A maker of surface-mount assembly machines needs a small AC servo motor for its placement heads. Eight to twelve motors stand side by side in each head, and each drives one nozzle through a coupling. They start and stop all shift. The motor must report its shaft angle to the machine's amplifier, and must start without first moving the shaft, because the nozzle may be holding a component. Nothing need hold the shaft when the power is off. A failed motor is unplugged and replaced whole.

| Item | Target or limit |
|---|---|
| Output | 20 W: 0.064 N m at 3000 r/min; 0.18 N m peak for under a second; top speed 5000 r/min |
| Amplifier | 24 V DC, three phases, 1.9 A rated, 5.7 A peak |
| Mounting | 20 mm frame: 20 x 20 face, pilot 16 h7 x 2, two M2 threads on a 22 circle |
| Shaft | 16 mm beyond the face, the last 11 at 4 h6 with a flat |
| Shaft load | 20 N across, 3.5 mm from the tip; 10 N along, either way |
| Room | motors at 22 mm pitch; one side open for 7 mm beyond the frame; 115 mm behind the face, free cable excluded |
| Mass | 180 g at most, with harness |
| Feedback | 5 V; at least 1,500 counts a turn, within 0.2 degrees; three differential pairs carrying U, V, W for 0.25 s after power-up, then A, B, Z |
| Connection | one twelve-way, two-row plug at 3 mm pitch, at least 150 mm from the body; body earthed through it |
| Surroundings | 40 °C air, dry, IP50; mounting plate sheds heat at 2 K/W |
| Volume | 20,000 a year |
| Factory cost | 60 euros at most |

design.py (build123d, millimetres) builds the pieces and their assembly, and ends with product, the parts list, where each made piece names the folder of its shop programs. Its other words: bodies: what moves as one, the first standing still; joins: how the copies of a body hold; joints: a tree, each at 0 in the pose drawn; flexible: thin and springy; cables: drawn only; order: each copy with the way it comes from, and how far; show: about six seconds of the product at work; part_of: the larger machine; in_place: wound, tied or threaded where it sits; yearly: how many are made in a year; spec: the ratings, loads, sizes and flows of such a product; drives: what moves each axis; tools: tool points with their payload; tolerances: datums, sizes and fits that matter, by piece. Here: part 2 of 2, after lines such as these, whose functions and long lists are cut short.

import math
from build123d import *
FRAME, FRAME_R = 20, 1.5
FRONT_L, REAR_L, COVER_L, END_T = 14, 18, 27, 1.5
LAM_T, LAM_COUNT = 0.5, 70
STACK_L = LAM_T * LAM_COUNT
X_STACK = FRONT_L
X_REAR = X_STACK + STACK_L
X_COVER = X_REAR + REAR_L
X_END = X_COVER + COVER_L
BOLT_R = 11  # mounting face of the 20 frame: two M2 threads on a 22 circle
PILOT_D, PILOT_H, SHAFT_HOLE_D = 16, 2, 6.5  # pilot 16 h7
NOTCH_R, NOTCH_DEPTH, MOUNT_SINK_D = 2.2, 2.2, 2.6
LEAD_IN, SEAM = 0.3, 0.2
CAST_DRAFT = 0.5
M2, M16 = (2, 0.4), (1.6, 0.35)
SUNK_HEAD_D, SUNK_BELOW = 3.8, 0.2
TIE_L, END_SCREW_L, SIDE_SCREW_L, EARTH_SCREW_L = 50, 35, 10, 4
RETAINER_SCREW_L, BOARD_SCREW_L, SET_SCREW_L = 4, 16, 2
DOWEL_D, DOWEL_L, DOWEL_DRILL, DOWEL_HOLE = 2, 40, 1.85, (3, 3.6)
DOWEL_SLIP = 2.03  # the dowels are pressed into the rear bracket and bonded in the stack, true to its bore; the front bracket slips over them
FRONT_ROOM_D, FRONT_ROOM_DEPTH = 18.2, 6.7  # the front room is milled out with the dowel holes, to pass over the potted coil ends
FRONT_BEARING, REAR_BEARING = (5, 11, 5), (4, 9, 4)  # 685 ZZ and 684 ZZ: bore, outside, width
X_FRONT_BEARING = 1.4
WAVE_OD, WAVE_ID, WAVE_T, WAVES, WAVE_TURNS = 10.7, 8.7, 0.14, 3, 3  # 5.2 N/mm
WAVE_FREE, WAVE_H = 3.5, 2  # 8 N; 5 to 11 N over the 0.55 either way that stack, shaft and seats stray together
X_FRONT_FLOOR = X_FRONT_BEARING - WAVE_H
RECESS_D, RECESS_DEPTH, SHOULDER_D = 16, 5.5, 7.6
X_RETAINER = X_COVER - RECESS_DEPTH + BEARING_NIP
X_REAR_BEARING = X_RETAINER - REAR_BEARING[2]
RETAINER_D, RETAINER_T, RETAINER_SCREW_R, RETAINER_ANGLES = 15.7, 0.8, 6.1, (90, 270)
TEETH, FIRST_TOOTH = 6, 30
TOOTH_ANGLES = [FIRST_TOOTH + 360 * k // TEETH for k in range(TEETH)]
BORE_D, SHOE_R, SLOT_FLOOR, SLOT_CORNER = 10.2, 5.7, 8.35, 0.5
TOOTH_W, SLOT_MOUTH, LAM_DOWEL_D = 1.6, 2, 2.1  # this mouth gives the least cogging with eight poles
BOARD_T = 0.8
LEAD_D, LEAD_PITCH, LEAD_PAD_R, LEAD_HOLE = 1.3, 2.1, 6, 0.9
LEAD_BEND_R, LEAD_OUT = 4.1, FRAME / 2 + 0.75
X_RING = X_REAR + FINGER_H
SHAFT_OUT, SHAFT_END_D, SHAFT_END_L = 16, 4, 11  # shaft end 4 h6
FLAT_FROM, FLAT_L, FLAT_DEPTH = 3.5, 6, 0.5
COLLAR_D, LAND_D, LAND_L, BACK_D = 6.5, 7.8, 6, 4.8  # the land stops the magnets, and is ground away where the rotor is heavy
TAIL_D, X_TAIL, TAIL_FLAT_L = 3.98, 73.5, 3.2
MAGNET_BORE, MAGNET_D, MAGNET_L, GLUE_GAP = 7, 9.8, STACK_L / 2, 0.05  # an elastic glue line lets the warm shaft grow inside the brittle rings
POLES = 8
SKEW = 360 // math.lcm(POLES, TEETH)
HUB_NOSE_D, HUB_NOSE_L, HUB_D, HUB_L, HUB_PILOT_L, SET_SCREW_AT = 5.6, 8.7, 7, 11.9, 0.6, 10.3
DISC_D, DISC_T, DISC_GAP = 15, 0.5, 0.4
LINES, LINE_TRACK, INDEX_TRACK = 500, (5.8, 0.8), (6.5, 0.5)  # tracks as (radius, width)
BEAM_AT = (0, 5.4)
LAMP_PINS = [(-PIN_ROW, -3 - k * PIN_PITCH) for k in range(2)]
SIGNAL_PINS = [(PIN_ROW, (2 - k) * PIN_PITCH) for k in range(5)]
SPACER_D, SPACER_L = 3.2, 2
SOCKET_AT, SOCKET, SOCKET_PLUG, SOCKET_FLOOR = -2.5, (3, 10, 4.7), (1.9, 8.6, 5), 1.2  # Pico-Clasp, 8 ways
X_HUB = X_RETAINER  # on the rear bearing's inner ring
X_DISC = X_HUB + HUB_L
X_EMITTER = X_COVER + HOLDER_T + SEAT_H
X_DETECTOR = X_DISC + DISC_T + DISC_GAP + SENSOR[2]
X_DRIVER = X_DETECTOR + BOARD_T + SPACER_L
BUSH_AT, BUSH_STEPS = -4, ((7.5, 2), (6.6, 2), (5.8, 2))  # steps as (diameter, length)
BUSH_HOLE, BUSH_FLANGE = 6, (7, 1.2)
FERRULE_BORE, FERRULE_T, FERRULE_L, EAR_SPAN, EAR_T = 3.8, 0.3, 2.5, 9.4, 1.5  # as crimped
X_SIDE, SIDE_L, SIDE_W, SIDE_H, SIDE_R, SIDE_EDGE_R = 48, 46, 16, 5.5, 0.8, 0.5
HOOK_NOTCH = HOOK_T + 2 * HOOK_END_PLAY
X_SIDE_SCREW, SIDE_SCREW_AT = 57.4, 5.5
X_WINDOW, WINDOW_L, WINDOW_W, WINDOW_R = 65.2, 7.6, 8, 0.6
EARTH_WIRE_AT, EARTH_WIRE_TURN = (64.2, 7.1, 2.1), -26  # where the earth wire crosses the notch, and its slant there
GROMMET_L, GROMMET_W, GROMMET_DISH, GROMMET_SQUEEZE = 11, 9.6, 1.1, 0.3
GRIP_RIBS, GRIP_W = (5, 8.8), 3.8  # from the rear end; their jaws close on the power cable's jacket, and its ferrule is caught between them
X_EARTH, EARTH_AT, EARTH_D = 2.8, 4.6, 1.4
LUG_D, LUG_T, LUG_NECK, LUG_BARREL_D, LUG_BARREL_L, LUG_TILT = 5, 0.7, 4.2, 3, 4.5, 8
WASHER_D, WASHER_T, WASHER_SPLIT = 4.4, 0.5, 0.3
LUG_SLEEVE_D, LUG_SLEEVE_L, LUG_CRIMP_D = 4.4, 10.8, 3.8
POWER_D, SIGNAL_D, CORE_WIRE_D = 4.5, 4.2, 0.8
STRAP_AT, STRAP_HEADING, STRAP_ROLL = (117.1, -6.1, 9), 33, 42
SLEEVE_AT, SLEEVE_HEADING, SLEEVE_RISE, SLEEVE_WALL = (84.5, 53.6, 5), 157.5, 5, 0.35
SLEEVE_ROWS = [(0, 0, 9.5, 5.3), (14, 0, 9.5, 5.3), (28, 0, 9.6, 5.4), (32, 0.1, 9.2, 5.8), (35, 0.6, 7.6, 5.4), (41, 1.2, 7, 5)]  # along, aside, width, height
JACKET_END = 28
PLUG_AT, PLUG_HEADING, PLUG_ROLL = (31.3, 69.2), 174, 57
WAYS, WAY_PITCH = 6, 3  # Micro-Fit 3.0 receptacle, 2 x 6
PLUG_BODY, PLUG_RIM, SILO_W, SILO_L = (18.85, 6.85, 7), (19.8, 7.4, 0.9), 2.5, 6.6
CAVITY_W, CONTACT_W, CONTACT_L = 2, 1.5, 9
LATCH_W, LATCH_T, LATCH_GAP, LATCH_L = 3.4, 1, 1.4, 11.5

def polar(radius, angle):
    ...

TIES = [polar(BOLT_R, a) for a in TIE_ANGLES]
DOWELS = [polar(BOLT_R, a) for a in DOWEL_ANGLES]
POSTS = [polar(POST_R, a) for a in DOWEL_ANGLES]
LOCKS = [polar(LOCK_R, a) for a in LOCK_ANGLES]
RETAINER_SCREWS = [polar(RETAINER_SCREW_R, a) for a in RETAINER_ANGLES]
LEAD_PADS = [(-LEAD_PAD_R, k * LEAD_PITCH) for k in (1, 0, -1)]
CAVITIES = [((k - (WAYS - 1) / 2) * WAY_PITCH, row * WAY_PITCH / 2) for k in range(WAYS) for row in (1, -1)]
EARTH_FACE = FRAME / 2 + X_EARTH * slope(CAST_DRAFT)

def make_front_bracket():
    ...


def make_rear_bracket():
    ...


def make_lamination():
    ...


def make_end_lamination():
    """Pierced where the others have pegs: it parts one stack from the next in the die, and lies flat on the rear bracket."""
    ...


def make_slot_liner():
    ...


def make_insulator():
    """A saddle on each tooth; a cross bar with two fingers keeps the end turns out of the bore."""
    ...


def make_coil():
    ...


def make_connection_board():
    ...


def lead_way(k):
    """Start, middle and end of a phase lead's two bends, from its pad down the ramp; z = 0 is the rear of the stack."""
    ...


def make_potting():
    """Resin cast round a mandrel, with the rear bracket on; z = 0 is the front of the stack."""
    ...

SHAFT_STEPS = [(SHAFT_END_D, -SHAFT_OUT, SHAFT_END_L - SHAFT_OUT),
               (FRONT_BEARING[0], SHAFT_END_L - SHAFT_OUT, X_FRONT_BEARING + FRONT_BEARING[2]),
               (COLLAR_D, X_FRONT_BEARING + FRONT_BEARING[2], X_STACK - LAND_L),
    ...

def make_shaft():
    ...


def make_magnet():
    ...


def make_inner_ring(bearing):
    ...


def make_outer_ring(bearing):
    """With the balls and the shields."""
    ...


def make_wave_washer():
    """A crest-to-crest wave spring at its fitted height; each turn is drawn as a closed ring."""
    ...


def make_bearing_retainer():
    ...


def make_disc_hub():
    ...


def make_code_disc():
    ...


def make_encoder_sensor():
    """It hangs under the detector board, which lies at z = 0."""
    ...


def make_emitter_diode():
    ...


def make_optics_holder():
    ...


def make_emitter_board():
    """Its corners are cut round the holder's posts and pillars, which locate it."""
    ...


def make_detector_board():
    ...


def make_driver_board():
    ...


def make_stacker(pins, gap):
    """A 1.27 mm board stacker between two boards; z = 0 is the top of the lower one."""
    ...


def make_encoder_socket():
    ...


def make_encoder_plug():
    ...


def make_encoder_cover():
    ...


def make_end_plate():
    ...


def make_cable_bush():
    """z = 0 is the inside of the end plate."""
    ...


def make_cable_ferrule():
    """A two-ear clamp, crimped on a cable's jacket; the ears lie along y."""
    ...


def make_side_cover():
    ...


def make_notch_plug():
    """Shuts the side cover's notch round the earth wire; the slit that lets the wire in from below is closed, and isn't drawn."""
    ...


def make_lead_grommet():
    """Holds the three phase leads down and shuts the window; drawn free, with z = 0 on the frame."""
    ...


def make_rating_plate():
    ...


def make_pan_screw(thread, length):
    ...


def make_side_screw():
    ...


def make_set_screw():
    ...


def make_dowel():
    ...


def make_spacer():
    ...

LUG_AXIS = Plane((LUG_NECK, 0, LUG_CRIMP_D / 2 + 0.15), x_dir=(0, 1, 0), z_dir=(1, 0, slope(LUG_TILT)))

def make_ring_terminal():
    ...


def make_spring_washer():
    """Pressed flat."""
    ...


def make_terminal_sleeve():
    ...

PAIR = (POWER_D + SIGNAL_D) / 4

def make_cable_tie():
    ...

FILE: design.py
def make_harness_sleeve():
    with BuildPart() as sleeve:
        for wall, mode in ((0, Mode.ADD), (SLEEVE_WALL, Mode.SUBTRACT)):
            for along, aside, width, height in SLEEVE_ROWS:
                with BuildSketch(Plane.XY.offset(along)):
                    with Locations((aside, 0)):
                        SlotOverall(width - 2 * wall, height - 2 * wall)
            loft(ruled=True, mode=mode)
    return sleeve.part


def make_plug_housing():
    """The wires enter at z = 0; the latch is on -y."""
    under = (Align.CENTER, Align.CENTER, Align.MIN)
    with BuildPart() as plug:
        Box(*PLUG_BODY, align=under)
        Box(*PLUG_RIM, align=under)
        with BuildSketch(Plane.XY.offset(PLUG_BODY[2])):
            with Locations(*CAVITIES):
                RectangleRounded(SILO_W, SILO_W, 0.3)
        extrude(amount=SILO_L)
        with BuildSketch(Plane.YZ):
            wall, arm = -PLUG_BODY[1] / 2, -PLUG_BODY[1] / 2 - LATCH_GAP
            Polygon((wall, 4), (wall, 5.5), (arm, 5.5), (arm, LATCH_L - 1.8), (arm + 0.8, LATCH_L - 1.8), (arm, LATCH_L), (arm - LATCH_T, LATCH_L),
                    (arm - LATCH_T, 2), (arm - 1.6 * LATCH_T, 0), (arm - 0.4, 0), (arm, 2), (arm, 4), align=None)
        extrude(amount=LATCH_W / 2, both=True)
        with Locations(*CAVITIES):
            Box(CAVITY_W, CAVITY_W, PLUG_BODY[2] - 1, align=under, mode=Mode.SUBTRACT)
            Box(CONTACT_W, CONTACT_W, PLUG_BODY[2] + SILO_L, align=under, mode=Mode.SUBTRACT)
    return plug.part


def make_plug_contact():
    with BuildPart() as contact:
        with BuildSketch():
            Rectangle(CONTACT_W, CONTACT_W)
            Rectangle(0.64, 0.64, mode=Mode.SUBTRACT)
        extrude(amount=CONTACT_L)
    return contact.part


# Places
def on_axis(x, turn=0):
    return Location(Plane.YZ.offset(x)) * Pos(0, FRAME / 2) * Rot(0, 0, turn)


def on_side(x, up=0, out=FRAME / 2):
    return Location(Plane((x, -out, FRAME / 2 + up), x_dir=(1, 0, 0), z_dir=(0, -1, 0)))


def along_harness(at, heading, rise=0, roll=0):
    """z points along the harness, x to its left and y up; roll lifts the right side."""
    return Pos(*at) * Rot(0, 0, heading) * Rot(0, -rise, 0) * Location(Plane.YZ) * Rot(0, 0, -roll)


FLIP = Rot(180, 0, 0)
LUG = on_side(X_EARTH, EARTH_AT, EARTH_FACE) * Rot(0, -CAST_DRAFT, 0)
STRAP = along_harness(STRAP_AT, STRAP_HEADING, -3, 180 - STRAP_ROLL)
SLEEVE = along_harness(SLEEVE_AT, SLEEVE_HEADING, SLEEVE_RISE)
PLUG_HIGH = sum(abs(size / 2 * share) for size, share in zip(PLUG_RIM, polar(1, 90 - PLUG_ROLL)))
PLUG = along_harness((*PLUG_AT, PLUG_HIGH), PLUG_HEADING, 0, PLUG_ROLL)
CONTACT_AT = PLUG_BODY[2] + SILO_L - CONTACT_L - 0.8
X_SOCKET = X_DRIVER + BOARD_T
POWER = on_axis(0) * Pos(-FRAME / 2 - POWER_D / 2, 0)
BUSH = on_axis(X_END) * Pos(BUSH_AT, 0)

if __name__ == "__main__":
    lamination, liner, insulator, coil = make_lamination(), make_slot_liner(), make_insulator(), make_coil()
    magnet, dowel, spacer, contact, ferrule = make_magnet(), make_dowel(), make_spacer(), make_plug_contact(), make_cable_ferrule()
    tie_screw, end_screw, side_screw = make_pan_screw(M2, TIE_L), make_pan_screw(M2, END_SCREW_L), make_side_screw()
    retainer_screw, board_screw = make_pan_screw(M16, RETAINER_SCREW_L), make_pan_screw(M16, BOARD_SCREW_L)
    assembly = Compound(children=[
        on_axis(0) * make_front_bracket(),  # Front bracket-1
        on_axis(X_REAR) * make_rear_bracket(),  # Rear bracket-1
        *[on_axis(X_STACK + k * LAM_T) * lamination for k in range(LAM_COUNT - 1)],  # Stator lamination
        on_axis(X_REAR - LAM_T) * make_end_lamination(),  # End lamination-1
        *[on_axis(X_STACK + (STACK_L - DOWEL_L) / 2) * Pos(*at) * dowel for at in DOWELS],  # Stack dowel
        *[on_axis(X_STACK, angle - FIRST_TOOTH) * liner for angle in TOOTH_ANGLES],  # Slot liner
        on_axis(X_STACK) * FLIP * insulator,  # Stator insulator-1
        on_axis(X_REAR) * insulator,  # Stator insulator-2
        *[on_axis(X_STACK, angle) * coil for angle in TOOTH_ANGLES],  # Stator coil
        on_axis(X_RING) * make_connection_board(),  # Connection board-1
        on_axis(X_STACK) * make_potting(),  # Potting-1
        *[on_axis(NOTCH_DEPTH) * Pos(*at) * FLIP * tie_screw for at in TIES],  # Tie screw
        on_axis(0) * make_shaft(),  # Shaft-1
        *[on_axis(X_STACK + row * MAGNET_L) * magnet for row in range(2)],  # Rotor magnet
        on_axis(X_FRONT_BEARING) * make_inner_ring(FRONT_BEARING),  # Front bearing inner ring-1
        on_axis(X_FRONT_BEARING) * make_outer_ring(FRONT_BEARING),  # Front bearing outer ring-1
        on_axis(X_REAR_BEARING) * make_inner_ring(REAR_BEARING),  # Rear bearing inner ring-1
        on_axis(X_REAR_BEARING) * make_outer_ring(REAR_BEARING),  # Rear bearing outer ring-1
        on_axis(X_FRONT_FLOOR) * make_wave_washer(),  # Wave washer-1
        on_axis(X_RETAINER) * make_bearing_retainer(),  # Bearing retainer-1
        *[on_axis(X_RETAINER + RETAINER_T) * Pos(*at) * retainer_screw for at in RETAINER_SCREWS],  # Retainer screw
        on_axis(X_HUB) * make_disc_hub(),  # Disc hub-1
        on_axis(X_HUB + SET_SCREW_AT) * Pos(SHAFT_END_D / 2 - FLAT_DEPTH + SET_SCREW_L, 0) * Rot(0, 90, 0) * make_set_screw(),  # Hub set screw-1
        on_axis(X_DISC) * make_code_disc(),  # Encoder disc-1
        on_axis(X_COVER) * make_optics_holder(),  # Optics holder-1
        on_axis(X_EMITTER) * make_emitter_board(),  # Emitter board-1
        on_axis(X_EMITTER + BOARD_T) * make_stacker(LAMP_PINS, X_DETECTOR - X_EMITTER - BOARD_T),  # Emitter header-1
        on_axis(X_EMITTER + BOARD_T) * Pos(*BEAM_AT) * make_emitter_diode(),  # Emitter diode-1
        on_axis(X_DETECTOR) * Pos(*BEAM_AT) * make_encoder_sensor(),  # Encoder sensor-1
        on_axis(X_DETECTOR) * make_detector_board(),  # Detector board-1
        on_axis(X_DETECTOR + BOARD_T) * make_stacker(SIGNAL_PINS, SPACER_L),  # Signal header-1
        *[on_axis(X_DETECTOR + BOARD_T) * Pos(*at) * spacer for at in POSTS],  # Board spacer
        on_axis(X_DRIVER) * make_driver_board(),  # Line driver board-1
        *[on_axis(X_SOCKET) * Pos(*at) * board_screw for at in POSTS],  # Board screw
        on_axis(X_SOCKET) * Pos(SOCKET_AT, 0) * make_encoder_socket(),  # Encoder socket-1
        on_axis(X_SOCKET + SOCKET_FLOOR) * Pos(SOCKET_AT, 0) * make_encoder_plug(),  # Encoder plug-1
        on_axis(X_COVER) * make_encoder_cover(),  # Encoder cover-1
        on_axis(X_END) * make_end_plate(),  # End plate-1
        BUSH * make_cable_bush(),  # Cable bush-1
        BUSH * Pos(0, 0, -BUSH_FLANGE[1] - FERRULE_L / 2) * ferrule,  # Cable ferrule-1
        POWER * Pos(0, 0, X_SIDE + SIDE_L - sum(GRIP_RIBS) / 2) * ferrule,  # Cable ferrule-2
        *[on_axis(X_END + END_T) * Pos(*at) * end_screw for at in TIES],  # End plate screw
        on_side(X_WINDOW) * make_lead_grommet(),  # Lead grommet-1
        on_side(X_SIDE) * make_side_cover(),  # Side cover-1
        on_side(X_SIDE) * make_notch_plug(),  # Notch plug-1
        *[on_side(X_SIDE_SCREW, side * SIDE_SCREW_AT, FRAME / 2 + SIDE_H - SUNK_BELOW) * side_screw for side in (1, -1)],  # Side cover screw
        LUG * make_ring_terminal(),  # Earth terminal-1
        LUG * make_terminal_sleeve(),  # Earth terminal sleeve-1
        on_side(X_EARTH, EARTH_AT, EARTH_FACE + LUG_T) * make_spring_washer(),  # Earth washer-1
        on_side(X_EARTH, EARTH_AT, EARTH_FACE + LUG_T + WASHER_T) * make_pan_screw(M2, EARTH_SCREW_L),  # Earth screw-1
        Pos(X_STACK + STACK_L / 2, 0, FRAME) * make_rating_plate(),  # Rating plate-1
        STRAP * make_cable_tie(),  # Cable tie-1
        SLEEVE * make_harness_sleeve(),  # Harness sleeve-1
        PLUG * make_plug_housing(),  # Plug housing-1
        *[PLUG * Pos(*at, CONTACT_AT) * contact for at in CAVITIES],  # Plug contact
    ])


# Cables
def station(place, point, way=(0, 0, 1)):
    """A point of a cable and its direction there, both given in a piece's place."""
    at = (place * Pos(*point)).position
    return at, (place * Pos(Vector(point) + Vector(way))).position - at


def cable(d, finish, *stations):
    """Stations without a direction take it from their neighbours."""
    points = [Vector(s[0]) if len(s) == 2 else Vector(s) for s in stations]
    ways = [Vector(s[1]) if len(s) == 2 else (points[k + 1] - points[k]).normalized() + (points[k] - points[k - 1]).normalized() for k, s in enumerate(stations)]
    return {"d": d, "finish": finish, "through": [["stator", [round(v, 2) for v in p], [round(v, 3) for v in w.normalized()]] for p, w in zip(points, ways)]}


X_POWER = 80  # where the power cable's jacket begins
PHASE_COLOURS, EARTH_COLOUR = ("red plastic", "white plastic", "black plastic"), "grey plastic"
SIGNAL_COLOURS = ("red plastic", "black plastic", "blue plastic", "violet plastic", "green plastic", "brown plastic", "yellow plastic", "white plastic")  # 5 V, 0 V, A+, A-, B+, B-, Z+, Z-
SOCKET_ORDER = (1, 4, 5, 7, 6, 2, 3, 0)  # the cores in the order of the board's socket


def phase_lead(k):
    """From its pad, in two bends of equal radius down the ramp, through the grommet and into the jacket."""
    return cable(LEAD_D, PHASE_COLOURS[k], *(station(on_axis(X_REAR), *at) for at in lead_way(k)),
                 station(on_axis(0), (-LEAD_OUT, LEAD_PADS[k][1], X_WINDOW + GROMMET_L / 2)), station(POWER, (*polar(1.1, 90 - 90 * k), X_POWER)))


def signal_lead(k):
    return cable(CORE_WIRE_D, SIGNAL_COLOURS[SOCKET_ORDER[k]], station(on_axis(X_SOCKET + SOCKET_FLOOR), (SOCKET_AT, k - 3.5, SOCKET_PLUG[2] - 1)),
                 station(on_axis(X_SOCKET + SOCKET_FLOOR), (SOCKET_AT, k - 3.5, SOCKET_PLUG[2])), station(BUSH, (0.5 * (-1) ** k, 0.35 * (k - 3.5), -BUSH_FLANGE[1] - FERRULE_L)))


def plug_lead(d, finish, jacket, mouth, cavity):
    """From a jacket's end, out of the sleeve's mouth and into its contact."""
    along, aside = SLEEVE_ROWS[-1][:2]
    return cable(d, finish, station(SLEEVE, (*jacket, JACKET_END)), station(SLEEVE, (aside + mouth[0], mouth[1], along), (0.15, 0, 1)),
                 station(PLUG, (*CAVITIES[cavity], 0)), station(PLUG, (*CAVITIES[cavity], CONTACT_AT)))


# Supply: the host's amplifier runs on 24 V DC; it limits the current and holds the emergency stop.
#   U, V, W: 24 V PWM, 1.9 A rated and 5.7 A peak, 0.62 ohm a phase; plug > power cable (0.3 mm2) > connection board > six coils in star.
#   The amplifier holds the peak for under a second, which the 5 A contacts bear.
#   The rating holds on a heat sink of 150 x 150 x 6 aluminium (2 K/W) in air of 40 C. The copper loses 6.7 W cold and the whole motor 11 W hot:
#   the winding reaches about 85 C of its 130, and the encoder about 80 C, where its parts bear 105 or more.
#   Earth: plug > power cable > grey wire > ring terminal on the front bracket.
#   Encoder 5 V, 0.15 A, and 0 V: plug > encoder cable (0.08 mm2) > line driver board > header > detector board; the sensor regulates the emitter diode's current.
#   Signals: detector board > line driver board > three RS-422 pairs in the encoder cable > plug.
#   For a quarter of a second after power-up the pairs carry the pole tracks U, V and W, so the amplifier starts without moving the rotor; then A, B and Z.
#   There is no brake, fan or stop button on the motor.
cables = [
    cable(POWER_D, "black plastic", station(POWER, (0, 0, X_POWER)), station(POWER, (0, 0, X_END + END_T)), (106, -11.6, 9.2), station(STRAP, (PAIR, 0, 0)),
          (125.6, -1.6, 6.2), (130, 7, 4.6), (128.8, 16, 3.7), (122.6, 25.1, 3.5), (114.9, 32.6, 3.6), (104.8, 40.2, 3.9), (93.6, 47.1, 4.4),
          station(SLEEVE, (PAIR - 0.05, 0, 0)), station(SLEEVE, (PAIR - 0.05, 0, JACKET_END))),
    cable(SIGNAL_D, "black rubber", station(BUSH, (0, 0, -BUSH_FLANGE[1] - FERRULE_L)), station(BUSH, (0, 0, END_T + sum(step[1] for step in BUSH_STEPS))), (110, -6.2, 10.4),
          station(STRAP, (-PAIR, 0, 0)), (123, 1, 10.1), (128.6, 9.4, 9.3), (130.2, 20.1, 8.3), (126.6, 30.2, 7), (119.8, 38.3, 6), (109.1, 45, 5.3), (96.8, 50.5, 4.8),
          station(SLEEVE, (-PAIR - 0.05, 0, 0)), station(SLEEVE, (-PAIR - 0.05, 0, JACKET_END))),
    cable(EARTH_D, EARTH_COLOUR, station(LUG * Location(LUG_AXIS), (0, 0, 1)), station(LUG * Location(LUG_AXIS), (0, 0, LUG_SLEEVE_L)), (29, -13.3, 15.8), (43, -11.6, 18.5),
          (52, -11.4, 19.1), ((60, -11.9, 18.8), (1, 0, -0.2)), station(on_side(0), EARTH_WIRE_AT, (1, -0.55, 0)), ((68.5, -12.3, 15.7), (1, 0, -0.1)), ((72, -12.5, 15.3), (1, 0, -0.25)), station(POWER, (-0.6, 0.9, X_POWER))),
    *[phase_lead(k) for k in range(3)],
    *[signal_lead(k) for k in range(8)],
    *[plug_lead(LEAD_D if k < 3 else EARTH_D, colour, (PAIR + x, y), (1.6 + x, y), 10 - k + 2 * (k % 2))
      for k, (colour, (x, y)) in enumerate(zip((*PHASE_COLOURS, EARTH_COLOUR), ((0.7, 0.7), (0.7, -0.7), (-0.7, 0.7), (-0.7, -0.7))))],
    *[plug_lead(CORE_WIRE_D, colour, (-PAIR + 0.85 * (1.5 - k // 2), 0.5 * (-1) ** k), (-0.8 * (k // 2), 0.5 * (-1) ** k), 6 - k + 2 * (k % 2)) for k, colour in enumerate(SIGNAL_COLOURS)],
]


def copies(name, count):
    return [f"{name}-{k + 1}" for k in range(count)]


def made(material, finish):
    return {"material": material, "finish": finish}


def black_screw(kind, length, grams):
    return {"bought": f"{kind} M2x{length}", "material": "steel", "finish": "blackened steel", "grams": grams,
            "threads": [{"male": True, "d": M2[0], "pitch": M2[1], "from": [0, 0, 8 - length], "to": [0, 0, -length]}]}


def put(names, way, travel):
    return {"put": names if isinstance(names, list) else [names], "from": way, "travel": travel}


FRONT, BACK, SIDE, UP = [-1, 0, 0], [1, 0, 0], [0, -1, 0], [0, 0, 1]
LAMINATIONS, COILS, MAGNETS = [*copies("Stator lamination", LAM_COUNT - 1), "End lamination-1"], copies("Stator coil", TEETH), copies("Rotor magnet", 2)
RATED_NM, PEAK_NM = 0.064, 0.18
JOURNAL_FIT = [0, 0.006]  # about k5
RING_TERMINAL = "crimp ring terminal M2, red, 0.25-1.5 mm2"
RECEPTACLE = "Micro-Fit 3.0 receptacle, 12 ways, with crimp contacts, 250 V 5 A"
MADE = {
    "Front bracket": made("aluminium A380", "black paint"),  # pilot, mounting face and earth point are bare metal
    "Rear bracket": made("aluminium A380", "black paint"),
    "Stator lamination": made("electrical steel M400-50A", "black paint"),  # the stack is painted, on its outside only
    "End lamination": made("electrical steel M400-50A", "black paint"),
    "Slot liner": made("PET", "white plastic") | {"flexible": True},
    "Stator insulator": made("PBT-GF30 V0", "ivory plastic"),
    "Stator coil": made("copper", "copper") | {"flexible": True},  # enamelled wire, which is rigid once potted
    "Connection board": made("FR4", "green plastic"),
    "Shaft": made("stainless steel 420", "stainless steel"),
    "Bearing retainer": made("steel DC01", "zinc steel"),
    "Disc hub": made("brass C360", "brass"),
    "Optics holder": made("PPS-GF40", "beige plastic"),
    "Emitter board": made("FR4", "green plastic"),
    "Detector board": made("FR4", "green plastic"),
    "Line driver board": made("FR4", "green plastic"),
    "Encoder cover": made("aluminium 6063-T6", "black paint"),
    "End plate": made("aluminium A380", "black paint"),
    "Cable bush": made("rubber NBR", "black rubber"),
    "Lead grommet": made("rubber NBR", "black rubber"),
    "Notch plug": made("rubber NBR", "black rubber"),
    "Side cover": made("PBT-GF30 V0", "black plastic"),
    "Rating plate": made("PET", "#c4c6c6 plastic"),
}

product = {
    "name": "AC servo motor 20 W, 20 mm frame, with optical encoder",
    "yearly": 20000,
    "part_of": "placement head of a surface-mount machine",
    "pieces": {
        **{name: {"folder": name.lower().replace(" ", "_"), **entry} for name, entry in MADE.items()},
        "Stack dowel": {"bought": f"ISO2338 {DOWEL_D}x{DOWEL_L}"},
        "Potting": {"bought": "filled epoxy potting resin, 1 W/mK, class F", "material": "epoxy", "finish": "#3a3a3a plastic", "grams": 4},
        "Rotor magnet": {"bought": f"neodymium ring magnet N45SH, radially oriented, {MAGNET_D} x {MAGNET_BORE} x {MAGNET_L}, ground, epoxy coated; {POLES} poles, skewed {SKEW} degrees over both rings",
                         "material": "neodymium", "finish": "dark grey paint", "grams": 4.9},
        # Both bearings are ordered with radial clearance MC5 (0.013 to 0.020), as their inner rings are pressed on
        "Front bearing inner ring": {"bought": "BEARING 685"},
        "Front bearing outer ring": {"bought": "BEARING 685"},
        "Rear bearing inner ring": {"bought": "BEARING 684"},
        "Rear bearing outer ring": {"bought": "BEARING 684"},
        "Wave washer": {"bought": f"crest-to-crest wave spring washer for bearing 685, {WAVE_OD} x {WAVE_ID} x {WAVE_T}, {WAVE_TURNS} turns, free height {WAVE_FREE}, 8 N at {WAVE_H}",
                        "material": "spring steel", "finish": "bright steel", "grams": 0.1, "flexible": True},
        "Encoder disc": {"bought": f"optical encoder code disc {DISC_D} x {DISC_T}, chrome on glass, {LINES} lines, index, U V W tracks for {POLES} poles", "material": "glass", "finish": "chrome", "grams": 0.2},
        "Encoder sensor": {"bought": f"phased-array optical encoder sensor iC-LTA, optoQFN32, with chrome-on-glass reticle for {LINES} lines, A B Z U V W, 5 V, 110 C",
                           "material": "epoxy", "finish": "black plastic", "grams": 0.07},
        "Emitter diode": {"bought": "infrared point-source LED 850 nm with collimating lens, SMD, 50 mA, 125 C", "material": "epoxy", "finish": "clear", "grams": 0.04},
        "Emitter header": {"bought": "board stacker pin header 1x2, 1.27 mm pitch, 6 mm, 1 A", "material": "brass", "finish": "black plastic", "grams": 0.04},
        "Signal header": {"bought": "board stacker pin header 1x5, 1.27 mm pitch, 2 mm, 1 A", "material": "brass", "finish": "black plastic", "grams": 0.08},
        "Board spacer": {"bought": "round spacer M1.6 x 2, bore 1.8, outside 3.2, brass", "material": "brass", "finish": "brass", "grams": 0.09},
        "Encoder socket": {"bought": "Pico-Clasp board socket 501331-0807, 8 ways, 50 V 1 A, 105 C", "material": "PA6", "finish": "ivory plastic", "grams": 0.15},
        "Encoder plug": {"bought": "Pico-Clasp plug 501330-0800, 8 ways, 50 V 1 A, 105 C", "material": "PBT", "finish": "white plastic", "grams": 0.1},
        # All screws but the earth screw, which has its spring washer, are set with thread lock
        "Tie screw": black_screw("long cross-recess pan head screw, class 8.8,", TIE_L, 1.4),
        "End plate screw": black_screw("long cross-recess pan head screw", END_SCREW_L, 1),
        "Earth screw": {"bought": f"ISO7045 M2x{EARTH_SCREW_L}", "finish": "nickel"},
        "Earth washer": {"bought": "split spring lock washer M2, DIN 127", "material": "spring steel", "finish": "nickel", "grams": 0.04},
        "Retainer screw": {"bought": f"ISO7045 M1.6x{RETAINER_SCREW_L}"},
        "Board screw": {"bought": f"ISO7045 M1.6x{BOARD_SCREW_L}"},
        "Hub set screw": {"bought": f"ISO4026 M1.6x{SET_SCREW_L}"},
        "Side cover screw": black_screw("countersunk cross-recess screw ISO 7046", SIDE_SCREW_L, 0.25),
        "Earth terminal": {"bought": RING_TERMINAL, "material": "copper, tinned", "finish": "tin", "grams": 0.35},
        "Earth terminal sleeve": {"bought": RING_TERMINAL, "material": "pvc", "finish": "#c0202a plastic", "grams": 0.1},
        "Cable ferrule": {"bought": "two-ear crimp ferrule for 4 to 4.6 cable, 2.5 wide", "material": "stainless steel", "finish": "stainless steel", "grams": 0.14},
        "Cable tie": {"bought": "cable tie 2.5 x 100, nylon, 80 N", "material": "pa66", "finish": "natural white nylon", "grams": 0.15, "flexible": True},
        "Harness sleeve": {"bought": "heat-shrink sleeve 12 x 41, polyolefin", "material": "polyolefin", "finish": "black rubber", "grams": 0.4, "flexible": True},
        "Plug housing": {"bought": RECEPTACLE, "material": "PA6", "finish": "black plastic", "grams": 1.3},
        "Plug contact": {"bought": RECEPTACLE, "material": "phosphor bronze", "finish": "tin", "grams": 0.07},
    },
    "bodies": {"stator": ["Rear bracket-1"],
               "rotor": ["Shaft-1", *MAGNETS, "Front bearing inner ring-1", "Rear bearing inner ring-1",
                         "Disc hub-1", "Hub set screw-1", "Encoder disc-1"]},
    "joints": [{"name": "shaft", "type": "hinge", "on": "stator", "moves": "rotor", "at": [X_FRONT_BEARING, 0, FRAME / 2], "axis": [1, 0, 0]}],
    "drives": [{"joint": "shaft", "by": ["Stator coil-1", "Rotor magnet-1"], "rated": RATED_NM, "peak": PEAK_NM, "speed": 3000 * 6, "brake": False}],  # all six coils and both magnet rings
    "tools": [{"on": "Shaft-1", "at": [FLAT_FROM - SHAFT_OUT, 0, FRAME / 2], "payload_kg": 0.2}],  # a coupling and nozzle, estimated
    "joins": [
        *[[a, b, "press"] for a, b in zip(LAMINATIONS, LAMINATIONS[1:])],
        *[[dowel, "Rear bracket-1", "press"] for dowel in copies("Stack dowel", 2)],
        *[[dowel, LAMINATIONS[0], "glue"] for dowel in copies("Stack dowel", 2)],  # wicking retaining compound, which bonds them to the whole stack
        ["Stator insulator-1", LAMINATIONS[0], "glue"], ["Stator insulator-2", LAMINATIONS[-1], "glue"],
        *[[coil, "Connection board-1", "solder"] for coil in COILS],
        *[["Potting-1", part, "glue"] for part in ("Rear bracket-1", "Connection board-1", *copies("Stator insulator", 2))],  # it bonds coils, liners and leads too
        *[[part, "Shaft-1", "press"] for part in ("Front bearing inner ring-1", "Rear bearing inner ring-1")],
        *[[magnet, "Shaft-1", "glue"] for magnet in MAGNETS],  # elastic silicone adhesive, a neutral-curing (addition) grade of low volatility, cured at 130 C
        ["Encoder disc-1", "Disc hub-1", "glue"], ["Emitter board-1", "Optics holder-1", "glue"],
        ["Emitter diode-1", "Emitter board-1", "solder"], ["Encoder sensor-1", "Detector board-1", "solder"],
        ["Emitter header-1", "Emitter board-1", "solder"], ["Emitter header-1", "Detector board-1", "solder"],
        ["Signal header-1", "Detector board-1", "solder"], ["Signal header-1", "Line driver board-1", "solder"],
        ["Encoder socket-1", "Line driver board-1", "solder"],
        ["Encoder plug-1", "Encoder socket-1", "press"],  # its inner latch isn't drawn
        ["Cable bush-1", "End plate-1", "snap"],
        ["Notch plug-1", "Side cover-1", "glue"],  # set in sealant
        ["Rating plate-1", LAMINATIONS[LAM_COUNT // 2], "glue"],  # it sticks to the whole stack
    ],
    "cables": cables,
    "order": [
        {"group": "wound stator", "steps": [
            {"put": [LAMINATIONS[-1]]},
            *[put(name, FRONT, 5) for name in LAMINATIONS[-2::-1]],  # in the die, which counts the sheets by their thickness to 35 +-0.25
            put(copies("Slot liner", TEETH), FRONT, DOWEL_L),
            put("Stator insulator-1", FRONT, 10),
            put("Stator insulator-2", BACK, 10),
            {"put": COILS, "in_place": "wound"},
            put("Connection board-1", BACK, 10)]},  # with the three phase leads soldered in
        {"group": "magnet rotor", "steps": [
            {"put": ["Shaft-1"]},
            # While the glue cures, a sleeve on the journals holds the rings' outside true within 0.015.
            *[put(name, BACK, X_TAIL - X_STACK) for name in MAGNETS],  # then magnetised in a fixture that holds the flats, and balanced
            put(["Front bearing inner ring-1", "Front bearing outer ring-1"], FRONT, 25)]},
        {"group": "front end", "steps": [{"put": ["Front bracket-1"]}, put("Wave washer-1", BACK, 20)]},  # the seat pilots it, and grease keeps it there
        {"group": "emitter", "steps": [{"put": ["Emitter board-1"]}, put("Emitter diode-1", BACK, 6), put("Emitter header-1", BACK, 12), put("Optics holder-1", FRONT, 12)]},
        {"group": "detector", "steps": [{"put": ["Detector board-1"]}, put("Encoder sensor-1", FRONT, 6), put("Signal header-1", BACK, 6)]},
        {"group": "driver", "steps": [{"put": ["Line driver board-1"]}, put("Encoder socket-1", BACK, 6)]},
        {"group": "end cap", "steps": [{"put": ["End plate-1"]}, put("Cable bush-1", BACK, 8)]},
        {"group": "side cap", "steps": [{"put": ["Side cover-1"]}, put(["Lead grommet-1", "Cable ferrule-2", "Notch plug-1"], [0, 1, 0], 8)]},
        {"group": "plug", "steps": [{"put": ["Plug housing-1"]}, put(copies("Plug contact", 2 * WAYS), list(station(PLUG, (0, 0, 0), (0, 0, -1))[1]), 16)]},
        {"put": ["Rear bracket-1"]},
        put(copies("Stack dowel", 2), FRONT, 10),
        put("@wound stator", FRONT, DOWEL_L + 5),
        # Poured front end up, in a fixture: a PTFE mandrel fills the stator's bore and plugs the rear bracket's, which centres one on the other;
        # a silicone pad shuts the lead notch round the leads, and a silicone cup on the stack forms the front end.
        # A steel bridge on the mandrel's core holds both dowels' tips true to the bore within 0.01 until they are bonded in the stack, which centres the front bracket.
        {"put": ["Potting-1"], "in_place": "poured"},
        put(["Rear bearing inner ring-1", "Rear bearing outer ring-1"], BACK, 15),
        put("Bearing retainer-1", BACK, 10),
        put(copies("Retainer screw", 2), BACK, 15),
        put("@magnet rotor", FRONT, 70),  # guided, and pressed against a sleeve on the rear bearing's inner ring
        put("@front end", FRONT, 35),
        put(copies("Tie screw", 2), FRONT, TIE_L + 5),
        put("@emitter", BACK, 15),

        put("Disc hub-1", BACK, 20),  # home on the bearing, which sets the disc's gap
        put("Hub set screw-1", [0, 1, 0], 12),  # on the tail's flat
        # Phasing: 1 A of direct current from U to V holds the rotor on a pole while a camera turns the disc's index to the sensor's place between the pegs.
        # The tracks are then centred within 0.005 on the running shaft, and ultraviolet light cures the glue.
        put("Encoder disc-1", BACK, 6),
        put("@detector", BACK, 10),
        put(copies("Board spacer", 2), BACK, 10),
        put("@driver", BACK, 10),
        put(copies("Board screw", 2), BACK, BOARD_SCREW_L + 10),
        put(["Encoder plug-1", "Cable ferrule-1"], BACK, 10),  # on the encoder cable, along which the cover and the end cap then slide home
        put("Encoder cover-1", BACK, COVER_L),
        {"put": ["@side cap"], "path": [[HOOK_NOTCH, 0, 0], [0, -10, 0]]},  # pressed down, then slid forward into the notches, which the end plate shuts
        put(copies("Side cover screw", 2), SIDE, SIDE_SCREW_L + 5),
        # Low-volatility sealant then fills the hook slots from behind, and the corners beside the power cable.
        put("@end cap", BACK, 10),
        put(copies("End plate screw", 2), BACK, END_SCREW_L + 10),
        put(["Earth terminal-1", "Earth terminal sleeve-1"], SIDE, 10),
        {"group": "earth screw", "steps": [{"put": ["Earth screw-1"]}, put("Earth washer-1", [0, 1, 0], 6)]},
        put("@earth screw", SIDE, 10),
        put("Rating plate-1", UP, 10),
        {"put": ["Harness sleeve-1"], "in_place": "threaded"},  # and shrunk
        put("@plug", UP, 30),
        {"put": ["Cable tie-1"], "in_place": "tied"},
    ],
    "show": [{"move": {"shaft": 360}, "seconds": 1.2}, {"move": {"shaft": 0}, "seconds": 1.2}, {"move": {"shaft": 90}, "seconds": 0.5},
             {"move": {"shaft": -90}, "seconds": 0.6}, {"move": {"shaft": 1080}, "seconds": 2.5, "steady": True}],
    "tolerances": {
        "Front bracket": {"general": "ISO 2768-mK", "datums": [[0, (PILOT_D + FRAME) / 4, 0], [PILOT_D / 2, 0, -PILOT_H / 2]],
                          "features": [{"at": [PILOT_D / 2, 0, -PILOT_H / 2], "size": "h7", "ra": 1.6},
                                       {"at": [FRONT_BEARING[1] / 2, 0, X_FRONT_BEARING + 1], "size": "H7", "position": 0.03, "ra": 0.8},
                                       *[{"at": [x, y, FRONT_L - 1], "d": DOWEL_SLIP, "size": "H7", "position": 0.02} for x, y in DOWELS],
                                       {"at": [FRONT_ROOM_D / 2, 0, FRONT_L - FRONT_ROOM_DEPTH / 2], "size": "H11", "position": 0.1},
                                       {"at": [(FRONT_ROOM_D + FRONT_BEARING[1]) / 4, 0, FRONT_L - FRONT_ROOM_DEPTH], "place": 0.1},
                                       {"at": [WAVE_ID / 2, 0, X_FRONT_FLOOR], "place": 0.05}, {"at": [*LOCKS[0], FRONT_L], "place": 0.03}]},
        "Rear bracket": {"general": "ISO 2768-mK", "datums": [[*LOCKS[0], 0], [REAR_BEARING[1] / 2, 0, X_REAR_BEARING - X_REAR + 1]],
                         "features": [{"at": [REAR_BEARING[1] / 2, 0, X_REAR_BEARING - X_REAR + 1], "size": "H7", "ra": 0.8},
                                      {"at": [RECESS_D / 2, 0, REAR_L - 1], "size": "H8", "position": 0.02},
                                      *[{"at": [x, y, 1], "d": DOWEL_D, "size": "H7", "position": 0.02} for x, y in DOWELS],
                                      {"at": [(SHOULDER_D + REAR_BEARING[1]) / 4, 0, X_REAR_BEARING - X_REAR], "place": 0.02},
                                      {"at": [RETAINER_SCREW_R, 0, REAR_L - RECESS_DEPTH], "place": 0.02}, {"at": [(RECESS_D + FRAME) / 4, 0, REAR_L], "place": 0.03}]},
        **{name: {"general": "ISO 2768-fH", "datums": [[FRAME / 2 - 0.5, 0, 0], [*polar(BORE_D / 2, FIRST_TOOTH), LAM_T / 2]],
                  "features": [{"at": [x, y, LAM_T / 2], "d": LAM_DOWEL_D, "size": [-0.02, 0.02], "position": 0.07} for x, y in DOWELS]} for name in ("Stator lamination", "End lamination")},
        "Shaft": {"general": "ISO 2768-mK", "datums": [[(REAR_BEARING[0] + BACK_D) / 4, 0, X_REAR_BEARING], [REAR_BEARING[0] / 2, 0, X_REAR_BEARING + 1]],
                  "features": [*[{"at": [-d / 2, 0, (start + end) / 2], "size": size, "ra": 0.4}
                                 for (d, start, end), size in zip(SHAFT_STEPS, ("h6", JOURNAL_FIT, None, None, "h7", None, JOURNAL_FIT, "h6")) if size],
                               {"at": [(FRONT_BEARING[0] + COLLAR_D) / 4, 0, X_FRONT_BEARING + FRONT_BEARING[2]], "place": 0.08}]},
        "Disc hub": {"general": "ISO 2768-mK", "datums": [[HUB_NOSE_D / 2 - LEAD_IN, 0, 0], [-REAR_BEARING[0] / 2, 0, HUB_L / 2]],
                     "features": [{"at": [-REAR_BEARING[0] / 2, 0, HUB_L / 2], "size": "H7"}, {"at": [(HUB_NOSE_D + HUB_D) / 4, 0, HUB_L], "place": 0.03}]},
    },
    "spec": {"grams": 160,
             "volts": 24, "ip": 50, "rpm": 5000,
             "mates": [["Front bracket-1", f"PCD {2 * BOLT_R}"]],
             "loads": [{"on": "Shaft-1", "newtons": 20, "way": [0, 0, -1], "at": [FLAT_FROM - SHAFT_OUT, 0, FRAME / 2]}, {"joint": "shaft", "newton_metres": PEAK_NM}]},
}
